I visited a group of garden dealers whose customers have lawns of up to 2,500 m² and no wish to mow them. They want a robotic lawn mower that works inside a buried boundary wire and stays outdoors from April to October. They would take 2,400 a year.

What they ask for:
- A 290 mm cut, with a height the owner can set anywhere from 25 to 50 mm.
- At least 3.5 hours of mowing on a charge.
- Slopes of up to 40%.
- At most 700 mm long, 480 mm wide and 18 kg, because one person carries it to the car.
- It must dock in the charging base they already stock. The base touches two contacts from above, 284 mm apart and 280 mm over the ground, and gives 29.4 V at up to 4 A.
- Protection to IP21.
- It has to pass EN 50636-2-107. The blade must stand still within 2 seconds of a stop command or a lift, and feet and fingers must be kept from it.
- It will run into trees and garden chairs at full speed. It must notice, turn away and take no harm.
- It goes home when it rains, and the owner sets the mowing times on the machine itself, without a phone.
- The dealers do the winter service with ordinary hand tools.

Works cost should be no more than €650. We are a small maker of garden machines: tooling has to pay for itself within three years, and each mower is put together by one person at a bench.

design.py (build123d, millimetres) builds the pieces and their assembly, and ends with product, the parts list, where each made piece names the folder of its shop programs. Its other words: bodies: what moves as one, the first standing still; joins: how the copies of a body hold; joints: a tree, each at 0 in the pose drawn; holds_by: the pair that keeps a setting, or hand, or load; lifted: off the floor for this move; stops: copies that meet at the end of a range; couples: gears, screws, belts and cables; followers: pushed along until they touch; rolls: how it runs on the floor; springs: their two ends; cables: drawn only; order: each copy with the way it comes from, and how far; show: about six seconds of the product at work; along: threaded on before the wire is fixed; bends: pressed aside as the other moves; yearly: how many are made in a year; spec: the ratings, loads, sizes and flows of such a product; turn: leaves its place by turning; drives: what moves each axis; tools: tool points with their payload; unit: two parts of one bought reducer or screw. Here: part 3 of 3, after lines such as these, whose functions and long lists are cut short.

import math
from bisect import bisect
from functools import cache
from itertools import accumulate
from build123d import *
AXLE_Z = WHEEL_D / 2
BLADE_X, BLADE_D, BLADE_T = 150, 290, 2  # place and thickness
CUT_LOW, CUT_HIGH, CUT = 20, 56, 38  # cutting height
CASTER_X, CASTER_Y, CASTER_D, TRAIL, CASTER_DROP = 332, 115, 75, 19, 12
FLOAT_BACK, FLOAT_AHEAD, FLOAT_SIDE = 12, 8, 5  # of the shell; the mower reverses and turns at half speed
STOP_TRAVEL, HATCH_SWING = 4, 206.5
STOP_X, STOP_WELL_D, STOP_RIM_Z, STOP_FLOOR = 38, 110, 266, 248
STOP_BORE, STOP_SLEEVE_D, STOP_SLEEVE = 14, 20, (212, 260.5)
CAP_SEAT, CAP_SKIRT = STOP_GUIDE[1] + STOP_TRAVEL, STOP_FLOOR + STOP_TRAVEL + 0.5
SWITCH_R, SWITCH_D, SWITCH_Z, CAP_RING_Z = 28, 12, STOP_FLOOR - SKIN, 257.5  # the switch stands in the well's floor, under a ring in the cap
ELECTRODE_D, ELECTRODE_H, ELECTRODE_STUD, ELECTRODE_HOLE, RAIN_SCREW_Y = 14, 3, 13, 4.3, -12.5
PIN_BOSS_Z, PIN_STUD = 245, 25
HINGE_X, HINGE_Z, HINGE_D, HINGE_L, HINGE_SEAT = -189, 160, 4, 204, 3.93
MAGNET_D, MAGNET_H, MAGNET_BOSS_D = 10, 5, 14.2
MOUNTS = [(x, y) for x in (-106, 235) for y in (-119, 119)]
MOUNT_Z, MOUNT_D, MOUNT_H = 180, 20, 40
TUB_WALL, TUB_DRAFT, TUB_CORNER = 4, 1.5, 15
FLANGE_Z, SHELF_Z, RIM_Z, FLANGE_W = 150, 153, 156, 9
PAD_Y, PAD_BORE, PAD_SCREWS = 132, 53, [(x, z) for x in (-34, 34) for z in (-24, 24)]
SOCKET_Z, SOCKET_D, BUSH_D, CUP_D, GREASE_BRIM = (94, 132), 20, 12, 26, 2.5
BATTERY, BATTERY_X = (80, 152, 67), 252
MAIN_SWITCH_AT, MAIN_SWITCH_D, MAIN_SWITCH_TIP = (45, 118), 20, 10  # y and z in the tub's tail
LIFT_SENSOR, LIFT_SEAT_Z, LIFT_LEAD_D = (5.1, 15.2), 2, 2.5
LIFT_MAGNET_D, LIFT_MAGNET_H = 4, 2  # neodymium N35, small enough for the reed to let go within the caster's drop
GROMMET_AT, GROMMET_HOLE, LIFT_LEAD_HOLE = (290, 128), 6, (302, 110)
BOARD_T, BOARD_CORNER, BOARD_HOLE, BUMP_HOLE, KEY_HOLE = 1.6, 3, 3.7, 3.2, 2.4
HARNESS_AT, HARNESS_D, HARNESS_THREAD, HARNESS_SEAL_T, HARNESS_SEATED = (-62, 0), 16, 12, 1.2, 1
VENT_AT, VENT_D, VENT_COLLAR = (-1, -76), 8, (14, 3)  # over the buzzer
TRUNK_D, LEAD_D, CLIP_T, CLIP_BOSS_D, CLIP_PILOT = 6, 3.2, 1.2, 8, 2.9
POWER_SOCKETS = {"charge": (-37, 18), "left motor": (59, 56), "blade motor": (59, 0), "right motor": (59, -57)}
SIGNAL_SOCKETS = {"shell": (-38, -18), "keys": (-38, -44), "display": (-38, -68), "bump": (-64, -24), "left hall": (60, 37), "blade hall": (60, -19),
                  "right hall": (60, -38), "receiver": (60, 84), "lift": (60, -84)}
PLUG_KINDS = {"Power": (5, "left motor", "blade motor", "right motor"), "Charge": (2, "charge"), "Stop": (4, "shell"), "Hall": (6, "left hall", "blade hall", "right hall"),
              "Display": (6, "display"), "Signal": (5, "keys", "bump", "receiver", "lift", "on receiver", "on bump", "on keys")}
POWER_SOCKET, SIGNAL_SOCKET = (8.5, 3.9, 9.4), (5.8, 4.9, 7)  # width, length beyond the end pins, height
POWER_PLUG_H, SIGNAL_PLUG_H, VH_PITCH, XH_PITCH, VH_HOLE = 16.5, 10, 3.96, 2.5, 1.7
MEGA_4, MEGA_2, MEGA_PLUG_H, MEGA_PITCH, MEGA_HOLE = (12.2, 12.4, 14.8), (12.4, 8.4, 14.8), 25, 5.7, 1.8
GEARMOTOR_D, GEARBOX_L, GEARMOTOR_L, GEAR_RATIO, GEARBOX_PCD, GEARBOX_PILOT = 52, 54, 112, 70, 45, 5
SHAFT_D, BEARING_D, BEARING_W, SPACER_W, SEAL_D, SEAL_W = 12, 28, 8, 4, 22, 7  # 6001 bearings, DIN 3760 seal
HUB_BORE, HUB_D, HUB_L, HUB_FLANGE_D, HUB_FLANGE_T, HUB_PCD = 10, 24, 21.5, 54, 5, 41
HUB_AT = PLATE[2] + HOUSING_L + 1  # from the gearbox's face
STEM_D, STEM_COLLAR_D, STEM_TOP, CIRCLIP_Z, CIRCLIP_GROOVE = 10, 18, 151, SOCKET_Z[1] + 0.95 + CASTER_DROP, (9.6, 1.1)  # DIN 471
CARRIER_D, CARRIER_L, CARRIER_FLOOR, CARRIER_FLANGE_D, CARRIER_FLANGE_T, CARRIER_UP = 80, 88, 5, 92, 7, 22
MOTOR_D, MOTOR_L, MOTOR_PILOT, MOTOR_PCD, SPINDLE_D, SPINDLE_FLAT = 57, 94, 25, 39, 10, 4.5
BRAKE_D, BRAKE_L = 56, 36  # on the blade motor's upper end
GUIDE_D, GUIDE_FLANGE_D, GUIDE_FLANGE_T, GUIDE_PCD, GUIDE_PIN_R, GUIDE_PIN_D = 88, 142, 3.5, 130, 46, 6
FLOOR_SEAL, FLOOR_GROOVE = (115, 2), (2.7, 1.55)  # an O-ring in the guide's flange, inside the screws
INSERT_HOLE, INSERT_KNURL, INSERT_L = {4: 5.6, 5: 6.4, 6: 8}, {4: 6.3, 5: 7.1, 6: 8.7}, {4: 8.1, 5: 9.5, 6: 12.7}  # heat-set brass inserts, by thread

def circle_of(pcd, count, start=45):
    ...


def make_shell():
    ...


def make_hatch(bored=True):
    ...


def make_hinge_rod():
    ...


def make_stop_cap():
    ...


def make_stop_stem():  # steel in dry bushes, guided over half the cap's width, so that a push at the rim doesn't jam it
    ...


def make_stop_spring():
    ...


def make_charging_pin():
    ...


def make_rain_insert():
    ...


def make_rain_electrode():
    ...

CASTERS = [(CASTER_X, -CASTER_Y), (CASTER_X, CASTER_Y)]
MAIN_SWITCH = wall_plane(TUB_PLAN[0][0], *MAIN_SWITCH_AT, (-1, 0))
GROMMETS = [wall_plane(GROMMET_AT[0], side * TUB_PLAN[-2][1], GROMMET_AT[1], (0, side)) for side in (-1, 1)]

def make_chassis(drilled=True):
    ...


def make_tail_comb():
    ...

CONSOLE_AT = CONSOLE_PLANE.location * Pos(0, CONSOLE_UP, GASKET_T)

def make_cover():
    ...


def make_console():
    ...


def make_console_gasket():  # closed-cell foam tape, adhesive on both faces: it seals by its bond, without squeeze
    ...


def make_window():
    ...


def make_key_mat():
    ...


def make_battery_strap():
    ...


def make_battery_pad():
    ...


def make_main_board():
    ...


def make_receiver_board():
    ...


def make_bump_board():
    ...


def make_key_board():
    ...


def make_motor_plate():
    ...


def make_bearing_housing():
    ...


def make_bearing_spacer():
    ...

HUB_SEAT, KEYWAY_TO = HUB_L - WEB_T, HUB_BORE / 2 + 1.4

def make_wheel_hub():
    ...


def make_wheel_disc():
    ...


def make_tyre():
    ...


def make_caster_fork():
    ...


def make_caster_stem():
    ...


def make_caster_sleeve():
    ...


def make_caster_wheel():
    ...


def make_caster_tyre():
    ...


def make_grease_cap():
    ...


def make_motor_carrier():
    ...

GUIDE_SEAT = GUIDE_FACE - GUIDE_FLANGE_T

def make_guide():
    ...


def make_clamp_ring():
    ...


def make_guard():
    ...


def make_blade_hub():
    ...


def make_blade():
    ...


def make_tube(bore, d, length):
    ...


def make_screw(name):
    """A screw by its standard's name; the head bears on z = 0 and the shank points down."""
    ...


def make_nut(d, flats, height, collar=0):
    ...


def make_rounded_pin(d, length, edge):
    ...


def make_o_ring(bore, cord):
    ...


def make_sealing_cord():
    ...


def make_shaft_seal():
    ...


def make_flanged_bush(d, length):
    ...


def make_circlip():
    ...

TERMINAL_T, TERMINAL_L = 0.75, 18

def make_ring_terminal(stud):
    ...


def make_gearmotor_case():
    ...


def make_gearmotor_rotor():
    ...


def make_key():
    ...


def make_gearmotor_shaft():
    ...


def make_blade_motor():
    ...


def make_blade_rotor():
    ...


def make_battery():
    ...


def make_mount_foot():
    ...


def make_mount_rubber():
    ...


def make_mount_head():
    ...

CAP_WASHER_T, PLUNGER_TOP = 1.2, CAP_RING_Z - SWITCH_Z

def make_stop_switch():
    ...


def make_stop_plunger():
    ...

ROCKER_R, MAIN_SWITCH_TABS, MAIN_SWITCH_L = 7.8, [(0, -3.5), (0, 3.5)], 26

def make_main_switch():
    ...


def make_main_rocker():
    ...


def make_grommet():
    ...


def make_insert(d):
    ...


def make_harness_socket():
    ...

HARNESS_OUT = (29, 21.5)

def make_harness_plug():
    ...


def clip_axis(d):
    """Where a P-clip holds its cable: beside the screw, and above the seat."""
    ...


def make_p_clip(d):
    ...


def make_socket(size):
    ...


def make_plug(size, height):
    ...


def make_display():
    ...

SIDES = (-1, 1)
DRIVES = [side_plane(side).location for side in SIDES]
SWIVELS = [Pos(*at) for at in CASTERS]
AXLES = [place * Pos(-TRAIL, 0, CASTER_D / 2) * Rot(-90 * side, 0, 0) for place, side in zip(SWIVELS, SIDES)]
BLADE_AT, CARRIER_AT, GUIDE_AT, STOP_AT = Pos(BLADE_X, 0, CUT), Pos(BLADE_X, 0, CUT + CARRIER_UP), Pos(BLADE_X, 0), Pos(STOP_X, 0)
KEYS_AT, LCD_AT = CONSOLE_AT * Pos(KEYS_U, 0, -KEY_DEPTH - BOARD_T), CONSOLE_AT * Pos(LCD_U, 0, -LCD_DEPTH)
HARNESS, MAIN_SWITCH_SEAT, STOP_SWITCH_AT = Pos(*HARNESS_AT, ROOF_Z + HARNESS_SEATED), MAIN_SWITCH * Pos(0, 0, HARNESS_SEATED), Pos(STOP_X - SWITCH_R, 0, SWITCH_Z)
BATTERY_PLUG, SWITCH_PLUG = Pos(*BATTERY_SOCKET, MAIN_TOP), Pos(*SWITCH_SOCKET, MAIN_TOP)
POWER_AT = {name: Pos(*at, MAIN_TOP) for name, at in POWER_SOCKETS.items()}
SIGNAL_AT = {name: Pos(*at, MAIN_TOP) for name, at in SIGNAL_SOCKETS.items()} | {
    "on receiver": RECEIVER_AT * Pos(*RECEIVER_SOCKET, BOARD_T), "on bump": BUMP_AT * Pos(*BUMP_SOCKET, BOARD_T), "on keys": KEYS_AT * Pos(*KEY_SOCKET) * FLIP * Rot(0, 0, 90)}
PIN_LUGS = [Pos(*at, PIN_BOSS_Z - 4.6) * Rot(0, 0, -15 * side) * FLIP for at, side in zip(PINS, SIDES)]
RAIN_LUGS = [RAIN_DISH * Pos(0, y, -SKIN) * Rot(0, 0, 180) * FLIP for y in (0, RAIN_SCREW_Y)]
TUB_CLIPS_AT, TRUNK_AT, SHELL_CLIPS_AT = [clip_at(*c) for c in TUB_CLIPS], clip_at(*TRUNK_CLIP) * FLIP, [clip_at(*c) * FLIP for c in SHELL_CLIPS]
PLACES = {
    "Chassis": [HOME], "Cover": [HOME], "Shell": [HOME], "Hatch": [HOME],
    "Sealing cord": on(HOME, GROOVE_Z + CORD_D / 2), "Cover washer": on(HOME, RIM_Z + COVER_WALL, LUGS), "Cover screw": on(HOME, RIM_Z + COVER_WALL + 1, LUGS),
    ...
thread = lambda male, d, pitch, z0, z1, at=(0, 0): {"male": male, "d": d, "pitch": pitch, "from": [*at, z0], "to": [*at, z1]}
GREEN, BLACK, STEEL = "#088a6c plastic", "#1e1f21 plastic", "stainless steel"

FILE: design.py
# Pieces that the shop makes: function, material, finish
MADE = {
    "Shell": (make_shell, "ASA", GREEN), "Hatch": (make_hatch, "ASA", GREEN), "Hinge rod": (make_hinge_rod, "stainless steel 304", STEEL),
    "Stop cap": (make_stop_cap, "ASA", "#e0524a plastic"), "Stop stem": (make_stop_stem, "stainless steel 303", STEEL), "Stop spring": (make_stop_spring, "stainless steel 304", STEEL),
    "Charging pin": (make_charging_pin, "brass C360", "nickel"),
    "Rain insert": (make_rain_insert, "ASA", GREEN), "Rain electrode": (make_rain_electrode, "stainless steel 303", STEEL),
    "Chassis": (make_chassis, "PA6-GF30", BLACK), "Cover": (make_cover, "ABS", "#2c2e31 plastic"), "Console": (make_console, "ASA", "#55595e plastic"),
    "Window": (make_window, "acrylic", "clear"), "Key mat": (make_key_mat, "silicone", "#c9ccce rubber"), "Console gasket": (make_console_gasket, "foam", "black foam"),
    "Battery strap": (make_battery_strap, "galvanised steel DX51D", "zinc steel"), "Battery pad": (make_battery_pad, "foam", "black foam"),
    "Main board": (make_main_board, "FR4", "green"), "Receiver board": (make_receiver_board, "FR4", "green"),
    "Bump board": (make_bump_board, "FR4", "green"), "Key board": (make_key_board, "FR4", "green"),
    "Motor plate": (make_motor_plate, "mild steel S235", "zinc steel"), "Bearing housing": (make_bearing_housing, "free-cutting steel 11SMnPb30", "zinc steel"),
    "Bearing spacer": (make_bearing_spacer, "aluminium 6061-T6", "aluminium"), "Wheel hub": (make_wheel_hub, "free-cutting steel 11SMnPb30", "zinc steel"),
    "Wheel disc": (make_wheel_disc, "PA6-GF30", "#6b6159 plastic"), "Tyre": (make_tyre, "rubber NR", "black rubber"),
    "Caster fork": (make_caster_fork, "stainless steel 304", STEEL), "Caster stem": (make_caster_stem, "stainless steel 304", STEEL),
    "Caster sleeve": (make_caster_sleeve, "stainless steel 303", STEEL), "Caster wheel": (make_caster_wheel, "PA6", "#55595e plastic"),
    "Caster tyre": (make_caster_tyre, "rubber NR", "black rubber"), "Grease cap": (make_grease_cap, "rubber NBR", "black rubber"),
    "Tail comb": (make_tail_comb, "mild steel S235", "zinc steel"),
    "Motor carrier": (make_motor_carrier, "aluminium A380", "aluminium"), "Guide": (make_guide, "PA6-GF30", BLACK),
    "Clamp ring": (make_clamp_ring, "mild steel S235", "zinc steel"), "Guard": (make_guard, "PP", BLACK),
    "Blade hub": (make_blade_hub, "free-cutting steel 11SMnPb30", "zinc steel"), "Blade": (make_blade, "stainless steel 420", STEEL),
}
THREADS = {
    "Charging pin": [thread(True, 6, 1, -2, -PIN_STUD)], "Rain electrode": [thread(True, 4, 0.7, -2, -ELECTRODE_STUD)],
    "Wheel hub": [thread(False, 5, 0.8, HUB_SEAT, HUB_SEAT - HUB_FLANGE_T, at) for at in circle_of(HUB_PCD, 4)],
}
SCREWS = {
    "Cover screw": "TAPPING 4.2x16", "Plate screw": "ISO4762 M5x12", "Housing screw": "ISO4762 M4x16", "Disc screw": "ISO7380 M5x10", "Wheel screw": "ISO4762 M4x12",
    "Caster bolt": "ISO4762 M6x55", "Guide screw": "TAPPING 4.2x13", "Comb screw": "TAPPING 4.2x13", "Ring screw": "ISO7380 M5x20", "Clamp screw": "ISO4762 M6x25", "Motor screw": "ISO10642 M4x12",
    "Guard screw": "ISO7380 M4x10", "Set screw": "ISO4026 M5x8", "Hub screw": "ISO7380 M4x10", "Blade screw": "ISO7380 M5x10", "Strap screw": "TAPPING 3.5x9.5",
    "Main board screw": "TAPPING 3.5x9.5", "Receiver screw": "TAPPING 3.5x9.5", "Bump board screw": "TAPPING 2.9x9.5", "Panel screw": "TAPPING 2.2x6.5",
    "Console screw": "ISO7045 M3x14", "Tub clip screw": "TAPPING 3.5x9.5", "Shell clip screw": "TAPPING 3.5x9.5", "Mount screw": "ISO4762 M6x12", "Rain screw": "ISO7045 M3x12", "Cap screw": "TAPPING 4.2x45", "Hinge screw": "ISO7380 M4x10",
}
unit = lambda name, material, finish, grams, **more: {"bought": name, "material": material, "finish": finish, "grams": grams, **more}
GEARMOTOR = "planetary gearbox motor 70:1, 52 mm, brushless 24 V 30 W 3000 rpm, Hall sensors"
BLADE_MOTOR = "brushless motor 57 mm, 24 V 100 W 3000 rpm, Hall sensors, 10 mm shaft in two sealed ball bearings, spring-applied brake 0.5 N m"
BEARING = "deep groove ball bearing 6001-2RS, 12 x 28 x 8, sealed"
MOUNT = "rubber buffer mount 20 x 40 M6, stud 10 mm and tapped hole"
ROCKER_SWITCH = "sealed round rocker switch M20, on-off, 25 A 30 V DC, IP65"
STOP_SWITCH = "sealed plunger switch M12, normally closed, 30 V 2 A, IP67"
stainless = lambda name: {"bought": name, "material": "stainless steel A2", "finish": STEEL}
insert = lambda d, pitch, grams: (lambda: make_insert(d), unit(f"heat-set insert M{d} x {INSERT_L[d]}, knurl {INSERT_KNURL[d]}, for a {INSERT_HOLE[d]} mm hole", "brass", "brass", grams,
                                                               threads=[thread(False, d, pitch, 0, -INSERT_L[d])]))
WASHER_M6 = (lambda: make_tube(6.4, 12, 1.6), stainless("ISO7089 M6"))
NUT_M3, NUT_M6 = (lambda: make_nut(3, 5.5, 2.4, 1.6), stainless("ISO10511 M3")), (lambda: make_nut(6, 10, 5.2, 1.8), stainless("ISO7040 M6"))
PENNY_WASHER = (lambda: make_tube(4.3, 16, CAP_WASHER_T), unit("large or penny washer M4, 16 x 1.2, stainless steel", STEEL, STEEL, 1.8))
LARGE_WASHER = (lambda: make_tube(4.3, 12, 1), unit("large or penny washer ISO7093 M4, 12 x 1, stainless steel", STEEL, STEEL, 0.8))
MAGNET = (lambda: make_rounded_pin(MAGNET_D, MAGNET_H, 0.2), {"bought": "MAGNET 10x5"})
clip = lambda d: (lambda: make_p_clip(d), unit(f"P-clip for {d} mm cable, nylon band 10 x 1.2, hole 4.4", "pa6", "black plastic", 0.5))
terminal = lambda stud: (lambda: make_ring_terminal(stud), unit(f"crimp ring terminal M{stud}, 0.5-1.5 mm2", "copper, tinned", "tin", 0.9))


def jst_pair(kind, series, plug, amperes, socket, pitch, plug_h, socket_grams, plug_grams):
    pins = PLUG_KINDS[kind][0]
    size = (socket[0], socket[1] + (pins - 1) * pitch, socket[2])
    return {f"{kind} socket": (lambda: make_socket(size), unit(f"JST {series} board socket, {pins} pins, {amperes} A", "pa66", "white plastic", socket_grams)),
            f"{kind} plug": (lambda: make_plug(size, plug_h), unit(f"JST {series} {plug} plug, {pins} pins, {amperes} A", "pa66", "white plastic", plug_grams))}


vh_pair = lambda kind, *grams: jst_pair(kind, "VH", "latching", 10, POWER_SOCKET, VH_PITCH, POWER_PLUG_H, *grams)
xh_pair = lambda kind, grams: jst_pair(kind, "XH", "keyed", 3, SIGNAL_SOCKET, XH_PITCH, SIGNAL_PLUG_H, grams, grams)
# Bought pieces: function, entry
BOUGHT = {name: (lambda size=size: make_screw(size), stainless(size)) for name, size in SCREWS.items()} | {
    "Gearmotor": (make_gearmotor_case, unit(GEARMOTOR, "steel", "zinc steel", 920, threads=[thread(False, 4, 0.7, 0, -10, at) for at in circle_of(GEARBOX_PCD, 4)])),
    "Gearmotor rotor": (make_gearmotor_rotor, unit(GEARMOTOR, "steel", "blackened steel", 130)),
    "Gearmotor shaft": (make_gearmotor_shaft, unit(GEARMOTOR, "hardened steel", "steel", 250, threads=[thread(False, 4, 0.7, HUB_AT + HUB_L - 0.5, HUB_AT + HUB_L - 14.5)])),
    "Blade motor": (make_blade_motor, unit(BLADE_MOTOR, "steel", "black paint", 1050, threads=[thread(False, 4, 0.7, 0, 9, at) for at in circle_of(MOTOR_PCD, 4)])),
    "Blade rotor": (make_blade_rotor, unit(BLADE_MOTOR, "steel", "steel", 300, threads=[thread(False, 4, 0.7, 0.5 - CARRIER_UP - CARRIER_FLOOR, 11.5 - CARRIER_UP - CARRIER_FLOOR)])),
    "Battery": (make_battery, unit("lithium-ion battery pack 25.9 V 12 Ah, 7S3P of 21700 cells, with protection board and thermistor", "lithium-ion cells in a sleeve", "#2456b0 plastic", 1900)),
    "Bearing outer ring": (lambda: make_tube(17.1, BEARING_D, BEARING_W), unit(BEARING, "bearing steel", "steel", 14)),
    "Bearing inner ring": (lambda: make_tube(SHAFT_D, 17.1, BEARING_W), unit(BEARING, "bearing steel", "steel", 8)),
    "Shaft seal": (make_shaft_seal, unit("rotary shaft seal 12 x 22 x 7, type AS, nbr", "rubber", "black rubber", 4.1)),
    "Wheel key": (make_key, unit("parallel key DIN6885 A 3 x 3 x 16, steel C45", "steel C45", "steel", 1.1)),
    "Plate seal": (lambda: make_o_ring(53, 2), {"bought": "ORING 53x2"}), "Wiper ring": (lambda: make_o_ring(CARRIER_D, 2.5), {"bought": "ORING 80x2.5"}),
    "Floor seal": (lambda: make_o_ring(*FLOOR_SEAL), {"bought": "ORING 115x2"}),
    "Vent membrane": (lambda: make_rounded_pin(VENT_COLLAR[0] - 1, 0.3, 0.05), unit("self-adhesive acoustic vent, ePTFE membrane on fabric, 13 mm", "fabric", "white fabric", 0.05)),
    "Trunk clip": clip(TRUNK_D), "Shell clip": clip(LEAD_D), "Tub clip": clip(LEAD_D),
    "Sealing cord": (make_sealing_cord, unit("EPDM sponge sealing cord 4 mm, joined to a ring", "foam", "black rubber", 10)),
    "Stop bush": (lambda: make_flanged_bush(STOP_BORE - 2, 9), unit("flanged plain bush 12 x 14 x 9, flange 20, plastic", "filled pa6 with solid lubricant", "dark grey plastic", 0.77)),
    "Caster bush": (lambda: make_flanged_bush(STEM_D, 10), unit("flanged plain bush 10 x 12 x 10, flange 18, plastic", "filled pa6 with solid lubricant", "dark grey plastic", 0.71)),
    "Circlip": (make_circlip, unit("shaft circlip DIN 471 10 x 1, groove 9.6 x 1.1", "spring steel", "blackened spring steel", 0.43)),
    "Caster nut": NUT_M6, "Pin lock nut": NUT_M6, "Pin nut": (lambda: make_nut(6, 10, 3), stainless("ISO4035 M6")),
    "Electrode nut": (lambda: make_nut(4, 7, 3.2, 1.8), stainless("ISO10511 M4")), "Rain nut": NUT_M3, "Console nut": NUT_M3,
    "Console washer": (lambda: make_tube(3.2, 7, 0.5), {"bought": "NYLON M3"}),
    "Plate insert": insert(5, 0.8, 1), "Guide insert": insert(5, 0.8, 1), "Mount insert": insert(6, 1, 2.3), "Hinge insert": insert(4, 0.7, 0.8),
    "Disc washer": (lambda: make_tube(5.3, 10, 1), stainless("ISO7089 M5")),
    "Mount washer": (lambda: make_tube(6.4, 14, 1.5), unit("conical spring washer DIN 6796 M6, 14 x 1.5, captive on its screw", STEEL, STEEL, 1.4)),  # drawn up flat
    "Pin washer": WASHER_M6, "Wheel washer": PENNY_WASHER, "Cap washer": PENNY_WASHER, "Hub washer": PENNY_WASHER, "Hinge washer": PENNY_WASHER, "Cover washer": LARGE_WASHER,
    "Lift magnet": (lambda: make_rounded_pin(LIFT_MAGNET_D, LIFT_MAGNET_H, 0.2), {"bought": f"MAGNET {LIFT_MAGNET_D}x{LIFT_MAGNET_H}"}),
    "Lift sensor": (lambda: make_rounded_pin(*LIFT_SENSOR, 0.4), unit("potted reed sensor 5.1 x 15.2 with lead, normally open, 10-15 AT (closed from 1.5 mT, open under 0.5 mT), 30 V 0.5 A, IP67", "pbt", "black plastic", 2)),
    "Grommet": (make_grommet, unit("sealing grommet for a 6 mm hole, 2.5 mm cable, 4 mm wall, EPDM", "rubber EPDM", "black rubber", 0.3)),
    "Main switch": (make_main_switch, unit(ROCKER_SWITCH, "pa66", "black plastic", 9, threads=[thread(True, MAIN_SWITCH_D, 1, 0, -17.4)])),
    "Main rocker": (make_main_rocker, unit(ROCKER_SWITCH, "pc", "red plastic", 1.5)),
    "Main switch seal": (lambda: make_tube(MAIN_SWITCH_D, 25, HARNESS_SEAL_T), unit("flat sealing washer 20 x 25 x 1.2, EPDM", "rubber EPDM", "black rubber", 0.3)),
    "Main switch nut": (lambda: make_nut(MAIN_SWITCH_D, 24, 4), unit("panel nut M20 x 1", "pa66", "black plastic", 1, threads=[thread(False, MAIN_SWITCH_D, 1, 0, 4)])),
    "Guide pin": (lambda: make_rounded_pin(GUIDE_PIN_D, 55, 0.6), stainless("ISO2338 6x55")), "Magnet": MAGNET, "Catch magnet": MAGNET, "Hatch magnet": MAGNET,
    "Pin terminal": terminal(6), "Electrode terminal": terminal(4), "Rain terminal": terminal(3),
    "Mount foot": (make_mount_foot, unit(MOUNT, "zinc steel", "zinc steel", 7, threads=[thread(False, 6, 1, 0, 7)])),
    "Mount rubber": (make_mount_rubber, unit(MOUNT, "rubber, 65 shore a", "black rubber", 11)),
    "Mount head": (make_mount_head, unit(MOUNT, "zinc steel", "zinc steel", 8, threads=[thread(True, 6, 1, MOUNT_H, MOUNT_H + 10)])),
    "Stop switch": (make_stop_switch, unit(STOP_SWITCH, "pbt", "black plastic", 8, threads=[thread(True, SWITCH_D, 0.75, 0, 7.5)])),
    "Stop plunger": (make_stop_plunger, unit(STOP_SWITCH, "pbt", "red plastic", 1)),
    "Switch nut": (lambda: make_nut(SWITCH_D, 15, 2.5), unit("panel nut M12 x 0.75", "brass", "nickel", 1.7, threads=[thread(False, SWITCH_D, 0.75, 0, 2.5)])),
    "Harness socket": (make_harness_socket, unit("circular connector M12 Y hybrid, 4 power pins of 6 A and 4 signal pins, panel, front mount, 30 V", "brass, nickel plated", "nickel", 21,
                                                 threads=[thread(True, HARNESS_D, 1.5, 0, -15), thread(False, HARNESS_THREAD, 1, 4, -5)])),
    "Harness seal": (lambda: make_tube(HARNESS_D, 20, HARNESS_SEAL_T), unit("flat sealing washer 16 x 20 x 1.2, EPDM", "rubber EPDM", "black rubber", 0.2)),
    "Harness nut": (lambda: make_nut(HARNESS_D, 19, 3), unit("panel nut M16 x 1.5", "brass", "nickel", 2.8, threads=[thread(False, HARNESS_D, 1.5, 0, 3)])),
    "Harness plug": (make_harness_plug, unit("right-angle cable plug M12 Y hybrid, 4 power poles of 6 A and 4 signal poles, 30 V, IP67", "pa66", "black plastic", 23, threads=[thread(True, HARNESS_THREAD, 1, 4, -4.5)])),
    "Battery socket": (lambda: make_socket(MEGA_4), unit("Mega-Fit board socket, 4 pins, 23 A", "pa66", "black plastic", 4)),
    "Battery plug": (lambda: make_plug(MEGA_4, MEGA_PLUG_H), unit("Mega-Fit latching plug, 4 pins, 23 A", "pa66", "black plastic", 5)),
    "Switch socket": (lambda: make_socket(MEGA_2), unit("Mega-Fit board socket, 2 pins, 23 A", "pa66", "black plastic", 2.3)),
    "Switch plug": (lambda: make_plug(MEGA_2, MEGA_PLUG_H), unit("Mega-Fit latching plug, 2 pins, 23 A", "pa66", "black plastic", 2.8)),
    **vh_pair("Power", 1.6, 2), **vh_pair("Charge", 0.7, 0.8), **xh_pair("Stop", 0.5), **xh_pair("Signal", 0.6), **xh_pair("Hall", 0.7), **xh_pair("Display", 0.7),
    "Display": (make_display, unit("LCD module with I2C backpack 1602, 16 x 2, 80 x 36, 5 V", "glass-filled epoxy board", "#27408b plastic", 38)),
}

if __name__ == "__main__":
    shapes = {name: entry[0]() for name, entry in (MADE | BOUGHT).items()}
    placed = lambda name: [place * shapes[name] for place in PLACES[name]]
    assembly = Compound(children=[
        *placed("Chassis"),  # Chassis
        *placed("Cover"),  # Cover
        *placed("Shell"),  # Shell
        *placed("Hatch"),  # Hatch
        *placed("Sealing cord"),  # Sealing cord
        *placed("Cover washer"),  # Cover washer
        *placed("Cover screw"),  # Cover screw
        *placed("Tail comb"),  # Tail comb
        *placed("Comb screw"),  # Comb screw
        *placed("Plate insert"),  # Plate insert
        *placed("Plate seal"),  # Plate seal

        *placed("Motor plate"),  # Motor plate
        *placed("Plate screw"),  # Plate screw
        *placed("Gearmotor"),  # Gearmotor
        *placed("Gearmotor rotor"),  # Gearmotor rotor
        *placed("Gearmotor shaft"),  # Gearmotor shaft
        *placed("Bearing housing"),  # Bearing housing
        *placed("Housing screw"),  # Housing screw
        *placed("Bearing outer ring"),  # Bearing outer ring
        *placed("Bearing inner ring"),  # Bearing inner ring
        *placed("Bearing spacer"),  # Bearing spacer
        *placed("Shaft seal"),  # Shaft seal
        *placed("Wheel key"),  # Wheel key
        *placed("Wheel hub"),  # Wheel hub
        *placed("Wheel disc"),  # Wheel disc
        *placed("Tyre"),  # Tyre
        *placed("Disc washer"),  # Disc washer
        *placed("Disc screw"),  # Disc screw
        *placed("Wheel washer"),  # Wheel washer
        *placed("Wheel screw"),  # Wheel screw
        *placed("Caster bush"),  # Caster bush
        *placed("Caster fork"),  # Caster fork
        *placed("Caster stem"),  # Caster stem
        *placed("Circlip"),  # Circlip
        *placed("Caster wheel"),  # Caster wheel
        *placed("Caster tyre"),  # Caster tyre
        *placed("Caster sleeve"),  # Caster sleeve
        *placed("Caster bolt"),  # Caster bolt
        *placed("Caster nut"),  # Caster nut
        *placed("Grease cap"),  # Grease cap
        *placed("Lift magnet"),  # Lift magnet
        *placed("Lift sensor"),  # Lift sensor
        *placed("Grommet"),  # Grommet
        *placed("Floor seal"),  # Floor seal
        *placed("Guide"),  # Guide
        *placed("Guide screw"),  # Guide screw
        *placed("Guide pin"),  # Guide pin
        *placed("Guide insert"),  # Guide insert
        *placed("Wiper ring"),  # Wiper ring
        *placed("Clamp ring"),  # Clamp ring
        *placed("Ring screw"),  # Ring screw
        *placed("Clamp screw"),  # Clamp screw
        *placed("Motor carrier"),  # Motor carrier
        *placed("Blade motor"),  # Blade motor
        *placed("Blade rotor"),  # Blade rotor
        *placed("Motor screw"),  # Motor screw
        *placed("Guard"),  # Guard
        *placed("Guard screw"),  # Guard screw
        *placed("Blade hub"),  # Blade hub
        *placed("Set screw"),  # Set screw
        *placed("Hub washer"),  # Hub washer
        *placed("Hub screw"),  # Hub screw
        *placed("Blade"),  # Blade
        *placed("Blade screw"),  # Blade screw
        *placed("Battery"),  # Battery
        *placed("Battery pad"),  # Battery pad
        *placed("Battery strap"),  # Battery strap
        *placed("Strap screw"),  # Strap screw
        *placed("Battery socket"),  # Battery socket
        *placed("Battery plug"),  # Battery plug
        *placed("Switch socket"),  # Switch socket
        *placed("Switch plug"),  # Switch plug
        *placed("Main switch seal"),  # Main switch seal
        *placed("Main switch"),  # Main switch
        *placed("Main rocker"),  # Main rocker
        *placed("Main switch nut"),  # Main switch nut
        *placed("Main board"),  # Main board
        *placed("Main board screw"),  # Main board screw
        *placed("Receiver board"),  # Receiver board
        *placed("Receiver screw"),  # Receiver screw
        *placed("Bump board"),  # Bump board
        *placed("Bump board screw"),  # Bump board screw
        *placed("Power socket"),  # Power socket
        *placed("Power plug"),  # Power plug
        *placed("Charge socket"),  # Charge socket
        *placed("Charge plug"),  # Charge plug
        *placed("Stop socket"),  # Stop socket
        *placed("Stop plug"),  # Stop plug
        *placed("Hall socket"),  # Hall socket
        *placed("Hall plug"),  # Hall plug
        *placed("Display socket"),  # Display socket
        *placed("Display plug"),  # Display plug
        *placed("Signal socket"),  # Signal socket
        *placed("Signal plug"),  # Signal plug
        *placed("Console"),  # Console
        *placed("Window"),  # Window
        *placed("Display"),  # Display
        *placed("Key mat"),  # Key mat
        *placed("Key board"),  # Key board
        *placed("Panel screw"),  # Panel screw
        *placed("Console gasket"),  # Console gasket
        *placed("Console washer"),  # Console washer
        *placed("Console screw"),  # Console screw
        *placed("Console nut"),  # Console nut
        *placed("Vent membrane"),  # Vent membrane
        *placed("Tub clip"),  # Tub clip
        *placed("Tub clip screw"),  # Tub clip screw
        *placed("Harness seal"),  # Harness seal
        *placed("Harness socket"),  # Harness socket
        *placed("Harness nut"),  # Harness nut
        *placed("Harness plug"),  # Harness plug
        *placed("Mount foot"),  # Mount foot
        *placed("Mount rubber"),  # Mount rubber
        *placed("Mount head"),  # Mount head
        *placed("Mount insert"),  # Mount insert
        *placed("Mount washer"),  # Mount washer
        *placed("Mount screw"),  # Mount screw
        *placed("Magnet"),  # Magnet
        *placed("Charging pin"),  # Charging pin
        *placed("Pin washer"),  # Pin washer
        *placed("Pin nut"),  # Pin nut
        *placed("Pin terminal"),  # Pin terminal
        *placed("Pin lock nut"),  # Pin lock nut
        *placed("Rain insert"),  # Rain insert
        *placed("Rain electrode"),  # Rain electrode
        *placed("Electrode terminal"),  # Electrode terminal
        *placed("Electrode nut"),  # Electrode nut
        *placed("Rain screw"),  # Rain screw
        *placed("Rain terminal"),  # Rain terminal
        *placed("Rain nut"),  # Rain nut
        *placed("Stop cap"),  # Stop cap
        *placed("Stop spring"),  # Stop spring
        *placed("Cap washer"),  # Cap washer
        *placed("Cap screw"),  # Cap screw
        *placed("Stop stem"),  # Stop stem
        *placed("Stop bush"),  # Stop bush
        *placed("Stop switch"),  # Stop switch
        *placed("Stop plunger"),  # Stop plunger
        *placed("Switch nut"),  # Switch nut
        *placed("Catch magnet"),  # Catch magnet
        *placed("Hatch magnet"),  # Hatch magnet
        *placed("Trunk clip"),  # Trunk clip
        *placed("Shell clip"),  # Shell clip
        *placed("Shell clip screw"),  # Shell clip screw
        *placed("Hinge rod"),  # Hinge rod
        *placed("Hinge insert"),  # Hinge insert
        *placed("Hinge washer"),  # Hinge washer
        *placed("Hinge screw"),  # Hinge screw
    ])


# ================================================================ the product
def copies(*names):
    return [f"{name}-{k + 1}" for name in names for k in range(len(PLACES[name]))]


def half(k, *names):
    """The copies on the right (0) or left (1) side."""
    return [copy for name in names for n in [len(PLACES[name]) // 2] for copy in copies(name)[k * n:k * n + n]]


def spot(place, x=0, y=0, z=0):
    return [round(v, 3) for v in (place * Pos(x, y, z)).position]


def heading(place, x=0, y=0, z=1):
    return [round(b - a, 4) for a, b in zip(place.position, (place * Pos(x, y, z)).position)]


def put(what, travel=40, way=1):
    """Steps that bring copies in along their own axis: way 1 from the side of their head, -1 from the other."""
    ways = {}
    for copy in copies(what) if isinstance(what, str) else what:
        name, _, n = copy.rpartition("-")
        ways.setdefault(tuple(heading(PLACES[name][int(n) - 1], z=way)), []).append(copy)
    return [{"put": group, "from": list(origin), "travel": travel} for origin, group in ways.items()]


bring = lambda what, origin, travel: [{"put": what, "from": list(origin), "travel": travel}]
first = lambda *what: [{"put": list(what)}]
group = lambda name, *steps: [{"group": name, "steps": [s for part in steps for s in part]}]
pairs = lambda a, b, how: [[p, q, how] for p, q in zip(copies(a), copies(b))]
each = lambda name, other, how: [[copy, other, how] for copy in copies(name)]
HANDS, ABOVE, BELOW = ("right", "left"), (0, 0, 1), (0, 0, -1)
SOCKET_OF, PLUG_OF = ({name: f"{kind} {part}-{k}" for kind, (pins, *leads) in PLUG_KINDS.items() for k, name in enumerate(leads, 1)} for part in ("socket", "plug"))
MAIN_SOCKETS = copies("Battery socket", "Switch socket") + [SOCKET_OF[name] for name in POWER_SOCKETS | SIGNAL_SOCKETS]


def caster_steps(k):
    n, name = k + 1, f"{HANDS[k]} caster"
    return (group(f"{name} wheel", first(f"Caster wheel-{n}"), put(half(k, "Caster tyre")), put(half(k, "Caster sleeve"), 50))
            + group(name, first(f"Caster fork-{n}"), put(half(k, "Caster stem")), put(half(k, "Lift magnet"), 15), bring([f"@{name} wheel"], BELOW, 70), put(half(k, "Caster bolt"), 70), put(half(k, "Caster nut")))
            + bring([f"@{name}"], BELOW, 80))


def drive_steps(k):
    n, hand, out = k + 1, HANDS[k], (0, SIDES[k], 0)
    inward, bearing = (0, -SIDES[k], 0), lambda m: [f"Bearing outer ring-{m}", f"Bearing inner ring-{m}"]
    return (group(f"{hand} housing", first(f"Bearing housing-{n}"), bring(bearing(2 * n), inward, 40), bring(half(k, "Bearing spacer"), inward, 40), bring(bearing(2 * n - 1), inward, 40),
                  bring(half(k, "Shaft seal"), out, 20))
            + group(f"{hand} drive", first(*half(k, "Gearmotor", "Gearmotor rotor", "Gearmotor shaft")), put(half(k, "Motor plate"), 70), bring([f"@{hand} housing"], out, 70),
                    put(half(k, "Housing screw")), put(half(k, "Wheel key"), 15))
            + bring([f"@{hand} drive"], out, 130) + put(half(k, "Plate screw")))


def wheel_steps(k):
    hand = HANDS[k]
    return (group(f"{hand} wheel", first(*half(k, "Wheel disc")), put(half(k, "Tyre"), 50, -1), put(half(k, "Wheel hub"), 50, -1), put(half(k, "Disc washer")), put(half(k, "Disc screw")))
            + bring([f"@{hand} wheel"], (0, SIDES[k], 0), 60) + put(half(k, "Wheel washer")) + put(half(k, "Wheel screw")))


def cable(d, colour, *points):
    """Through (body, place) points; the first and the last give their direction, the others take it from their neighbours."""
    spots = [Vector(*p[1]) for p in points]
    ways = [points[0][2], *(((b - a).normalized() + (c - b).normalized()).normalized() for a, b, c in zip(spots, spots[1:], spots[2:])), points[-1][2]]
    return {"d": d, "finish": f"{colour} rubber", "through": [[p[0], list(p[1]), [round(v, 3) for v in way]] for p, way in zip(points, ways)]}


def plugged(name, way):
    """A cable's end at a plug: way 1 leaves it, -1 enters it."""
    place, height = (POWER_AT[name], POWER_PLUG_H) if name in POWER_AT else (SIGNAL_AT[name], SIGNAL_PLUG_H)
    return "frame", spot(place, z=height), heading(place, z=way)


via = lambda *points, body="frame": [(body, p) for p in points]
lug_end = lambda place: ("shell", spot(place, TERMINAL_L, 0, 1.8), heading(place, -1, 0, 0))
MOTOR_END, LEAD_Z = PAD_Y - GEARMOTOR_L, CUT + CARRIER_UP + CARRIER_FLOOR + MOTOR_L + 4
LEAD_OUT = round(BRAKE_D / 2 * math.sqrt(0.5), 1)  # the blade motor's leads leave at the foot of its brake


def through(place, d, way, body="frame"):
    """A straight run through a clip, along its y or against it."""
    x, z = clip_axis(d)
    return [(body, spot(place, x, way * y, z), heading(place, 0, way, 0)) for y in (-10, -5, 5, 10)]


TRUNK, RAIN_LEAD = through(TRUNK_AT, TRUNK_D, 1, "shell"), through(SHELL_CLIPS_AT[2], LEAD_D, -1, "shell")
on_shell = lambda *points: via(*points, body="shell")


def service_loop(down, up):
    """A lead from the cover hangs in the empty tail, long enough to raise the cover 200 and reach its plug: down at one y, up at another."""
    return via((-122, down, 140), (-132, down, 108), (-116, (2 * down + up) / 3, 88), (-92, (down + 2 * up) / 3, 92), (-81, up, 122), (-81, up, 156))


def lift_lead(k):
    """From a lift sensor down through the shelf, and in through its grommet."""
    s, (x, y) = SIDES[k], LIFT_LEAD_HOLE
    return [("frame", spot(SWIVELS[k], z=SHELF_Z + LIFT_SEAT_Z + LIFT_SENSOR[1]), ABOVE), *via((324, s * 114, 182), (309, s * 111, 180), (x, s * y, 163), (x, s * y, 146), (295, s * 104, 132)),
            *via(*(spot(GROMMETS[k], z=z) for z in (6, 1.5, -TUB_WALL - 1.5)))]


LIFT_SPLICE, BATTERY_END = ("frame", (268, -79.5, 148), (-1, 0, 0)), BATTERY_X - BATTERY[0] / 2

# Rails: battery 25.9 V (21 to 29.4) -> 23 A plug -> 20 A fuse -> main switch (25 A, in the tub's tail), which cuts the pack off from everything; the clock runs on its coin cell.
# Charging pins 29.4 V, 4 A -> 6 A contacts of the harness plug -> charge lead -> 5 A fuse, charge switch and diodes. The controller closes that switch only while the pack is between 0 and 45 C and not full.
# A resistor across the charge switch feeds the logic in the base, so that the controller starts even when the pack's protection has cut off.
# Drive rail 25.9 V, 8.4 A rated and 16 A peak, through the 30 A relay K1, whose coil runs through the stop switch (harness plug, shell lead). Logic: 5 V 1 A from a step-down converter, 3.3 V from it.
# Right and left wheel motors (1.7 A, 4 A peak), blade motor (5 A, 8 A peak): three half bridges each, a power lead and a Hall lead (5 V) each.
# Motor currents: a shunt each, read by an amplifier of gain 20: 0.4 V/A for the wheels; 0.16 V/A about 1.65 V for the blade, so that its braking current shows too.
# Brake: open, K1 lays the drive rail on a 1.5 ohm resistor, which takes the blade's 94 J at 8 A or less, with or without the controller; chopping near 8 A, the controller only shortens the blade brake's stop.
# Blade brake: its coil runs beside K1's through the stop switch, over two pins of the power plug; when that circuit opens, its spring stops the blade 1.2 s after it grips, 1.7 s in all, still to be tested, with or without the controller.
# The controller keeps the relay open after a stop, lift or tilt until a key is pressed.
# Lift: a reed sensor over each caster opens when its stem drops, or its lead breaks; the two share the lift lead, digital inputs.
# Bump: two three-axis Hall sensors on I2C read the shell's shift in x and y as a bump, with its direction, and its rise as a lift.
# Rain electrodes: harness plug, shell lead, analogue input. Wire receiver, keys: a lead each, analogue inputs. Display: 5 V and I2C. Tilt sensor and clock: on the main board.
CABLES = [
    *(cable(d, colour, ("frame", (BATTERY_END, 54 + dy, 158), (-1, 0, 0)), *via((196, 56 + dy, 161), (150, 63 + dy, 176), (96, 67 + dy, 185), (30, 66 + dy, 185), (-36, 62 + dy, 186)),
            ("frame", spot(BATTERY_PLUG, 0, dy, MEGA_PLUG_H), BELOW)) for d, colour, dy in ((3.4, "red", 3), (1.6, "white", 0), (3.4, "black", -3))),
    *(cable(3.4, "red", ("frame", spot(MAIN_SWITCH_SEAT, 0, tab, -MAIN_SWITCH_L), heading(MAIN_SWITCH, z=-1)), *via((-114, 50, 121 + tab), (-96 - tab, 68, 148), (-76 - tab, 76, 178 + tab), (-46 + way, 77, 186 + way)),
            ("frame", spot(SWITCH_PLUG, way * MEGA_PITCH / 2, 0, MEGA_PLUG_H), BELOW)) for way, (x, tab) in zip(SIDES, MAIN_SWITCH_TABS)),
    *(cable(4.5, "black", ("frame", (-6, s * MOTOR_END, AXLE_Z + 17), (0, -s, 0)), *via((9, s * 5, 122), (50, s * 8, 124), (82, s * 30, 136), (92, s * 50, 162), (76, s * 56, 182)), plugged(f"{hand} motor", -1))
      for s, hand in zip(SIDES, HANDS)),
    *(cable(3.2, "grey", ("frame", (-6, s * MOTOR_END, AXLE_Z + 8), (0, -s, 0)), *via((7, s * 8, 113), (48, s * 12, 117), (72, s * 28, 128), (86, s * 37, 154), (73, s * 37, 171)), plugged(f"{hand} hall", -1))
      for s, hand in zip(SIDES, HANDS)),
    cable(4.5, "black", ("cutter", (BLADE_X - LEAD_OUT, LEAD_OUT, LEAD_Z), (-0.65, 0.65, 0.4)), *via((118, 32, 172), (98, 28, 180), (76, 8, 183)), plugged("blade motor", -1)),
    cable(3.2, "grey", ("cutter", (BLADE_X - LEAD_OUT, -LEAD_OUT, LEAD_Z), (-0.65, -0.65, 0.4)), *via((119, -33, 171), (100, -32, 177), (75, -21, 175)), plugged("blade hall", -1)),
    cable(LEAD_D, "grey", plugged("receiver", 1), *via((73, 80, 171), (96, 71, 158), (118, 69, 130)), *through(TUB_CLIPS_AT[1], LEAD_D, 1), *via((184, 72, 128), (212, 79.5, 146), (250, 79.5, 147), (286, 79, 147), (308, 58, 147), (314, 18, 146)),
          plugged("on receiver", -1)),
    # the two lift sensors' leads are spliced to one inside the tub
    cable(LIFT_LEAD_D, "black", *lift_lead(0), *via((289, -78.6, 135), (282, -79, 146)), LIFT_SPLICE),
    cable(LIFT_LEAD_D, "black", *lift_lead(1), *via((295, 75, 129), (301, 56, 134), (301, 0, 148), (301, -58, 152), (291, -79, 152)), LIFT_SPLICE),
    cable(LEAD_D, "grey", plugged("lift", 1), *via((73, -80, 171), (96, -71, 158), (118, -69, 130)), *through(TUB_CLIPS_AT[0], LEAD_D, -1), *via((184, -72, 128), (212, -79.5, 146)), (*LIFT_SPLICE[:2], (1, 0, 0))),
    cable(3.2, "red", ("frame", spot(HARNESS, 0, 1.7, -19), BELOW), *via((-72, 5, 169), (-98, 8, 160)), *service_loop(8, 18), *via((-68, 18, 177), (-48, 18, 180)), plugged("charge", -1)),
    cable(3.2, "grey", ("frame", spot(HARNESS, 0, -1.7, -19), BELOW), *via((-72, -3, 169), (-98, -4, 160)), *service_loop(-4, -14), *via((-68, -15, 174), (-49, -17, 174)), plugged("shell", -1)),
    cable(3.2, "grey", plugged("on bump", 1), *via((22, -6, 166), (-10, -26, 176), (-60, -33, 182), (-98, -33, 162)), *service_loop(-33, -24), *via((-74, -24, 170)), plugged("bump", -1)),
    cable(3.2, "grey", plugged("on keys", 1), *via((-107, -42, 162)), *service_loop(-42, -52), *via((-68, -50, 174), (-49, -46, 174)), plugged("keys", -1)),
    cable(3.2, "grey", ("frame", spot(LCD_AT, -12, 6, -BOARD_T - 8.9), heading(LCD_AT, z=-1)), *via((-116, 28, 156), (-136, 24, 128), (-143, 12, 92), (-140, -40, 84), (-110, -66, 86), (-84, -68, 112), (-81, -68, 154), (-68, -68, 174), (-49, -68, 174)),
          plugged("display", -1)),
    # one round cable leaves the harness plug in a loop, long enough to lift the shell and unscrew the plug, and is split behind its clip
    cable(TRUNK_D, "black", ("frame", spot(HARNESS, HARNESS_OUT[0], 0, HARNESS_OUT[1]), (1, 0, 0)), *via((-6, -20, 220), (-4, -58, 220), (-38, -86, 224)), *on_shell((-78, -72, 233)), *TRUNK),
    cable(LEAD_D, "black", TRUNK[-1], *on_shell((-84, -4, 243), (-68, -8, 245), (-60, -50, 243)), *through(SHELL_CLIPS_AT[0], LEAD_D, 1, "shell"), *on_shell((-70, -127, 239)), lug_end(PIN_LUGS[0])),
    cable(LEAD_D, "red", TRUNK[-1], *on_shell((-88, 20, 242), (-64, 62, 241)), *through(SHELL_CLIPS_AT[1], LEAD_D, -1, "shell"), *on_shell((-70, 127, 239)), lug_end(PIN_LUGS[1])),
    cable(LEAD_D, "grey", TRUNK[-1], *on_shell((-86, 8, 236), (-55, 26, 232), (-28, 18, 234), (-12, 3, 238)), ("shell", spot(STOP_SWITCH_AT, -8, 0, -6), (1, 0, 0))),
    cable(LEAD_D, "white", TRUNK[-1], *on_shell((-82, 16, 246), (-48, 46, 244), (-12, 66, 240), (40, 68, 239), (92, 38, 240)), *RAIN_LEAD),
    *(cable(1.6, "white", RAIN_LEAD[-1], *on_shell((163, y, 246)), lug_end(lug)) for y, lug in zip((12, 3), RAIN_LUGS)),
]

hinge = lambda name, base, at, axis, **more: {"name": name, "type": "hinge", "on": base, "moves": name, "at": list(at), "axis": list(axis), **more}
WHEEL_SPEED = 3000 * 6 // GEAR_RATIO
SWAY = round(math.degrees(FLOAT_SIDE / math.hypot(MOUNTS[3][0] - MOUNTS[0][0], MOUNTS[3][1])), 2)  # the nose floats sideways too
product = {
    "name": "Robotic lawn mower, 29 cm blade",
    "yearly": 2400,
    "pieces": {name: {"folder": name.lower().replace(" ", "_"), "material": material, "finish": finish, **({"threads": THREADS[name]} if name in THREADS else {})}
               for name, (make, material, finish) in MADE.items()} | {name: entry for name, (make, entry) in BOUGHT.items()},
    "bodies": {
        "frame": ["Chassis-1"],
        **{f"{hand} wheel": half(k, "Gearmotor shaft", "Bearing inner ring", "Wheel key", "Wheel hub", "Wheel disc", "Tyre", "Disc washer", "Disc screw", "Wheel washer", "Wheel screw") for k, hand in enumerate(HANDS)},
        **{f"{hand} rotor": half(k, "Gearmotor rotor") for k, hand in enumerate(HANDS)},
        **{f"{hand} caster": half(k, "Caster fork", "Caster stem", "Lift magnet", "Circlip", "Caster sleeve", "Caster bolt", "Caster nut") for k, hand in enumerate(HANDS)},
        **{f"{hand} caster wheel": half(k, "Caster wheel", "Caster tyre") for k, hand in enumerate(HANDS)},
        "cutter": copies("Motor carrier", "Blade motor", "Motor screw", "Guard", "Guard screw"),
        "blade": copies("Blade rotor", "Blade hub", "Set screw", "Hub washer", "Hub screw", "Blade", "Blade screw"),
        "shell": copies("Shell", "Mount head", "Mount insert", "Magnet", "Charging pin", "Pin washer", "Pin terminal", "Pin nut", "Rain insert", "Rain electrode", "Electrode terminal", "Electrode nut",
                        "Rain screw", "Rain terminal", "Rain nut", "Stop spring", "Stop switch", "Switch nut", "Hinge insert", "Hinge washer", "Hinge screw",
                        "Pin lock nut", "Stop bush", "Catch magnet", "Trunk clip", "Shell clip", "Shell clip screw"),
        "stop button": copies("Stop cap", "Stop stem", "Cap washer", "Cap screw"),
        "stop plunger": copies("Stop plunger"),
        "hatch": copies("Hatch", "Hinge rod", "Hatch magnet"),
        "main switch": copies("Main rocker"),
    },
    "joins": [
        # the knurled inserts are melted in with a hot tip
        *each("Plate insert", "Chassis-1", "press"), *each("Guide insert", "Guide-1", "press"), *each("Mount insert", "Shell-1", "press"), *each("Hinge insert", "Shell-1", "press"),
        *each("Magnet", "Shell-1", "glue"), ["Catch magnet-1", "Shell-1", "glue"], ["Hatch magnet-1", "Hatch-1", "glue"], ["Vent membrane-1", "Cover-1", "glue"], *each("Stop bush", "Shell-1", "press"),
        *each("Caster bush", "Chassis-1", "press"), *each("Grease cap", "Chassis-1", "press"), ["Guide pin-1", "Guide-1", "glue"], ["Hinge rod-1", "Hatch-1", "press"],
        *pairs("Shaft seal", "Bearing housing", "press"), *pairs("Tyre", "Wheel disc", "glue"), *pairs("Caster stem", "Caster fork", "weld"),
        *pairs("Caster tyre", "Caster wheel", "press"),  # stretched over the rim's bead
        # the outer rings are push fits with retaining compound, and lie between the housing's shoulder and the gearbox's pilot
        *([ring, f"Bearing housing-{k + 1}", "press"] for k in (0, 1) for ring in half(k, "Bearing outer ring")),
        *([ring, f"Gearmotor shaft-{k + 1}", "glue"] for k in (0, 1) for ring in half(k, "Bearing inner ring")),  # slid on with anaerobic retaining compound: no force goes through the gearbox
        *pairs("Circlip", "Caster stem", "snap"), ["Window-1", "Console-1", "glue"], ["Battery pad-1", "Battery strap-1", "glue"],
        *pairs("Lift magnet", "Caster stem", "glue"), *pairs("Lift sensor", "Grease cap", "press"), *each("Grommet", "Chassis-1", "press"),
        ["Console gasket-1", "Cover-1", "glue"], ["Console gasket-1", "Console-1", "glue"],
        *([socket, "Main board-1", "solder"] for socket in MAIN_SOCKETS), [SOCKET_OF["on receiver"], "Receiver board-1", "solder"],
        [SOCKET_OF["on bump"], "Bump board-1", "solder"], [SOCKET_OF["on keys"], "Key board-1", "solder"],
        *(join for kind in ("Battery", "Switch", *PLUG_KINDS) for join in pairs(f"{kind} plug", f"{kind} socket", "press")),  # power plugs latch, signal plugs hold by their ribs; all come off by hand
    ],
    "joints": [
        *(hinge(f"{hand} wheel", "frame", spot(place, z=GEARBOX_PILOT + BEARING_W), (0, 1, 0)) for hand, place in zip(HANDS, DRIVES)),
        *(hinge(f"{hand} rotor", "frame", spot(place, z=-GEARBOX_L), (0, 1, 0)) for hand, place in zip(HANDS, DRIVES)),
        # the mower's weight holds each stem up; lifted, the caster falls on its circlip
        *({"name": f"{hand} caster", "type": "turn-slide", "on": "frame", "moves": f"{hand} caster", "at": [*at, SOCKET_Z[0] + 5], "axis": list(ABOVE),
           "range": {"slide": [-CASTER_DROP, 0], "turn": [-180, 180]}, "holds_by": "load", "lifted": True} for hand, at in zip(HANDS, CASTERS)),
        *(hinge(f"{hand} caster wheel", f"{hand} caster", spot(place), (0, 1, 0)) for hand, place in zip(HANDS, AXLES)),
        {"name": "cutting height", "type": "slide", "on": "frame", "moves": "cutter", "at": [BLADE_X, 0, GUIDE_SEAT], "axis": [0, 0, 1], "range": [CUT_LOW - CUT, CUT_HIGH - CUT],
         "holds_by": ["Clamp ring-1", "Motor carrier-1"]},  # the clamp screw is slackened for the move, and drawn up again to 2 N m
        hinge("blade", "cutter", spot(CARRIER_AT, z=CARRIER_FLOOR + 5), BELOW),
        {"name": "shell", "type": "turn-slide", "on": "frame", "moves": "shell", "at": [MOUNTS[0][0], 0, MOUNT_Z + MOUNT_H], "axis": [1, 0, 0], "about": [0, 0, 1],
         "range": {"slide": [-FLOAT_BACK, FLOAT_AHEAD], "turn": [-SWAY, SWAY]}},  # on its rubber mounts it floats sideways too, and stretches them when it is lifted
        {"name": "stop button", "type": "slide", "on": "shell", "moves": "stop button", "at": [STOP_X, 0, STOP_FLOOR], "axis": [0, 0, -1], "range": [0, STOP_TRAVEL]},
        {"name": "stop plunger", "type": "slide", "on": "shell", "moves": "stop plunger", "at": spot(STOP_SWITCH_AT), "axis": [0, 0, -1], "range": [0, STOP_TRAVEL + 1]},
        hinge("main switch", "frame", spot(MAIN_SWITCH_SEAT), heading(MAIN_SWITCH, -1, 0, 0), range=[0, 2 * MAIN_SWITCH_TIP], holds_by=["Main switch-1", "Main rocker-1"]),
        hinge("hatch", "shell", (HINGE_X, 0, HINGE_Z), (0, -1, 0), range=[0, HATCH_SWING], holds_by="hand"),  # shut, the two magnets hold it; open, it hangs down behind the chassis
    ],
    "stops": [
        {"joint": "cutting height", "at": CUT_LOW - CUT, "between": ["Motor carrier-1", "Guide-1"]}, {"joint": "cutting height", "at": CUT_HIGH - CUT, "between": ["Guard-1", "Clamp ring-1"]},
        *({"joint": "shell.slide", "at": end, "between": ["Mount head-3", "Chassis-1"]} for end in (-FLOAT_BACK, FLOAT_AHEAD)),
        *({"joint": f"{hand} caster.slide", "at": 0, "between": [f"Caster stem-{k + 1}", f"Caster bush-{k + 3}"]} for k, hand in enumerate(HANDS)),
        *({"joint": f"{hand} caster.slide", "at": -CASTER_DROP, "between": [f"Circlip-{k + 1}", f"Caster bush-{k + 1}"]} for k, hand in enumerate(HANDS)),
        {"joint": "stop button", "at": 0, "between": ["Cap washer-1", "Stop bush-2"]}, {"joint": "stop button", "at": STOP_TRAVEL, "between": ["Stop cap-1", "Stop bush-1"]},
        {"joint": "hatch", "at": 0, "between": ["Hatch-1", "Shell-1"]}, {"joint": "hatch", "at": HATCH_SWING, "between": ["Hatch-1", "Chassis-1"]},
    ],
    "couples": [{"follows": f"{hand} rotor", "drive": f"{hand} wheel", "ratio": GEAR_RATIO, "between": half(k, "Gearmotor rotor", "Gearmotor shaft"), "unit": True} for k, hand in enumerate(HANDS)],
    "followers": [{"joint": "stop plunger", "between": ["Stop plunger-1", "Stop cap-1"], "toward": -1}],
    "bends": [list(pair) for pair in zip(copies("Mount rubber"), copies("Mount head"))],
    "drives": [
        *({"joint": f"{hand} wheel", "by": half(k, "Gearmotor", "Gearmotor rotor"), "rated": 5, "peak": 11.5, "speed": WHEEL_SPEED} for k, hand in enumerate(HANDS)),
        {"joint": "blade", "by": ["Blade motor-1", "Blade rotor-1"], "rated": 0.318, "peak": 0.5, "speed": 3000 * 6},
    ],
    "tools": [{"on": "Blade-1", "at": [BLADE_X, 0, CUT], "payload_kg": 0}],
    "springs": [{"copy": "Stop spring-1", "from": ["shell", [STOP_X, 0, STOP_FLOOR]], "to": ["stop button", [STOP_X, 0, CAP_SEAT]]}],
    "rolls": {"along": [1, 0, 0], "wheels": [*([f"{hand} wheel", f"Tyre-{k + 1}"] for k, hand in enumerate(HANDS)), *([f"{hand} caster wheel", f"Caster tyre-{k + 1}"] for k, hand in enumerate(HANDS))]},
    "cables": CABLES,
    # Medium threadlocker goes on the machine screws of drives, wheels and cutting unit, all but the clamp screw.
    # The mounts' studs, whose inserts sit in the ASA shell, take a plastic-safe cyanoacrylate threadlocker. The mount screws go in dry,
    # on spring washers, so that they run free and don't twist the rubber. A film of flange sealant goes under each bearing housing. The main switch stays off to the end.
    # The cover's five leads are plugged into the main board while the cover stands raised on their loops
    "order": [
        *first("Chassis-1"), *put("Plate insert", 20), *put("Caster bush"), *caster_steps(0), *caster_steps(1), *put("Circlip"), *put("Grease cap"), *put("Lift sensor", 20), *put("Grommet", 15),
        *put("Main switch seal", 15), *bring(copies("Main switch", "Main rocker"), heading(MAIN_SWITCH), 40), *put("Main switch nut", 30), *put("Tail comb", 40, -1), *put("Comb screw"),
        *put("Plate seal", 20), *drive_steps(0), *drive_steps(1),
        *group("guide", first("Guide-1"), put("Guide insert", 20), put("Guide pin"), put("Floor seal", 80)), *bring(["@guide"], BELOW, 90), *put("Guide screw"),
        *put("Wiper ring", 20, -1), *put("Clamp ring", 30, -1), *put("Ring screw"),
        *group("cutter", first("Motor carrier-1"), bring(copies("Blade motor", "Blade rotor"), ABOVE, 120), put("Motor screw"),
               put("Blade hub", 30, -1), put("Set screw"), put("Hub washer", 15), put("Hub screw", 20)), *bring(["@cutter"], ABOVE, 200), *put("Clamp screw"),
        *group("receiver", first("Receiver board-1"), put([SOCKET_OF["on receiver"]], 15)), *bring(["@receiver"], ABOVE, 70), *put("Receiver screw", 60), *put([PLUG_OF["on receiver"]]),
        *put("Tub clip", 60), *put("Tub clip screw", 60),
        *put("Battery", 110), *group("strap", first("Battery strap-1"), put("Battery pad", 70, -1)), *bring(["@strap"], ABOVE, 110), *put("Strap screw", 110),
        *group("main board", first("Main board-1"), put(MAIN_SOCKETS, 15)), *bring(["@main board"], ABOVE, 50), *put("Main board screw"),
        *put("Battery plug"), *put("Switch plug"), *put([PLUG_OF[name] for name in POWER_SOCKETS]), *put([PLUG_OF[name] for name in SIGNAL_SOCKETS]), *put("Sealing cord"),
        *group("keys", first("Key board-1"), put([SOCKET_OF["on keys"]], 15)),
        *group("console", first("Console-1"), put("Window", 20, -1), put("Display", 30, -1), put("Key mat", 20, -1), bring(["@keys"], heading(CONSOLE_AT, z=-1), 30), put("Panel screw", 20), put([PLUG_OF["on keys"]], 20)),
        *group("bump", first("Bump board-1"), put([SOCKET_OF["on bump"]], 15)),
        *group("cover", first("Cover-1"), put("Console gasket", 20), bring(["@console"], heading(CONSOLE_AT), 50), put("Console washer"), put("Console screw"), put("Console nut", 15), bring(["@bump"], BELOW, 50), put("Bump board screw"),
               put([PLUG_OF["on bump"]]), put("Vent membrane", 10), put("Harness seal", 20), put("Harness socket"), put("Harness nut")),
        *bring(["@cover"], ABOVE, 60), *put("Cover washer", 60), *put("Cover screw", 60), *wheel_steps(0), *wheel_steps(1),
        *put("Harness plug"),  # it hangs on the shell's cable, and is screwed on as the shell is lowered
        *group("hatch", first("Hatch-1"), put("Hinge rod", 200), put("Hatch magnet", 20, -1)),
        *group("shell", first("Shell-1"), put("Mount insert"), put("Hinge insert"), put("Magnet", 30, -1), put("Catch magnet", 40, -1),
               put("Charging pin"), put("Pin washer"), put("Pin nut"), put("Pin terminal"), put("Pin lock nut"), put("Trunk clip"), put("Shell clip"), put("Shell clip screw"),
               put("Rain insert"), put("Rain electrode"), put("Rain screw"), put("Electrode terminal"), put("Rain terminal"), put("Electrode nut"), put("Rain nut"),
               bring(copies("Stop switch", "Stop plunger"), BELOW, 30), put("Switch nut", 20),
               put("Stop bush"), put("Stop spring"), put("Stop cap"), put("Stop stem", 70), put("Cap washer"), put("Cap screw", 60),
               [{"put": ["@hatch"], "turn": {"at": [HINGE_X, 0, HINGE_Z], "axis": [0, -1, 0], "angle": 90}, "from": list(BELOW), "travel": 180}], put("Hinge washer"), put("Hinge screw"),
               *(bring([f"Mount {part}-{k + 1}" for part in ("foot", "rubber", "head")], BELOW, 40) for k in range(len(MOUNTS)))),
        *bring(["@shell"], ABOVE, 230), *put("Mount washer"), *put("Mount screw"),
        *put("Guard", 50, -1), *put("Guard screw"), *put("Blade", 20, -1), *put("Blade screw", 20),
    ],
    "show": [
        {"move": {"cutting height": CUT_LOW - CUT + 6}, "seconds": 0.5},
        {"move": {"main switch": 2 * MAIN_SWITCH_TIP}, "seconds": 0.2},
        {"move": {"roll": 500, "blade": 2160}, "seconds": 2.2, "steady": True},
        {"move": {"shell.slide": -FLOAT_BACK, "blade": 2520}, "seconds": 0.3},
        {"move": {"shell.slide": 0, "roll": 250, "blade": 3600, "right caster.turn": 180, "left caster.turn": 180}, "seconds": 1.2},
        {"move": {"stop button": STOP_TRAVEL, "blade": 3780}, "seconds": 0.5},
        {"move": {"stop button": 0, "main switch": 0}, "seconds": 0.2},
        {"move": {"hatch": 180, "cutting height": CUT_HIGH - CUT}, "seconds": 1.1},
    ],
    "spec": {"size": [610, 430, 280], "grams": 16900, "volts": 25.9, "watts": 67, "ip": 21, "run_hours": 3.5,
             "loads": [{"joint": f"{hand} wheel", "newton_metres": 5} for hand in HANDS]},
}
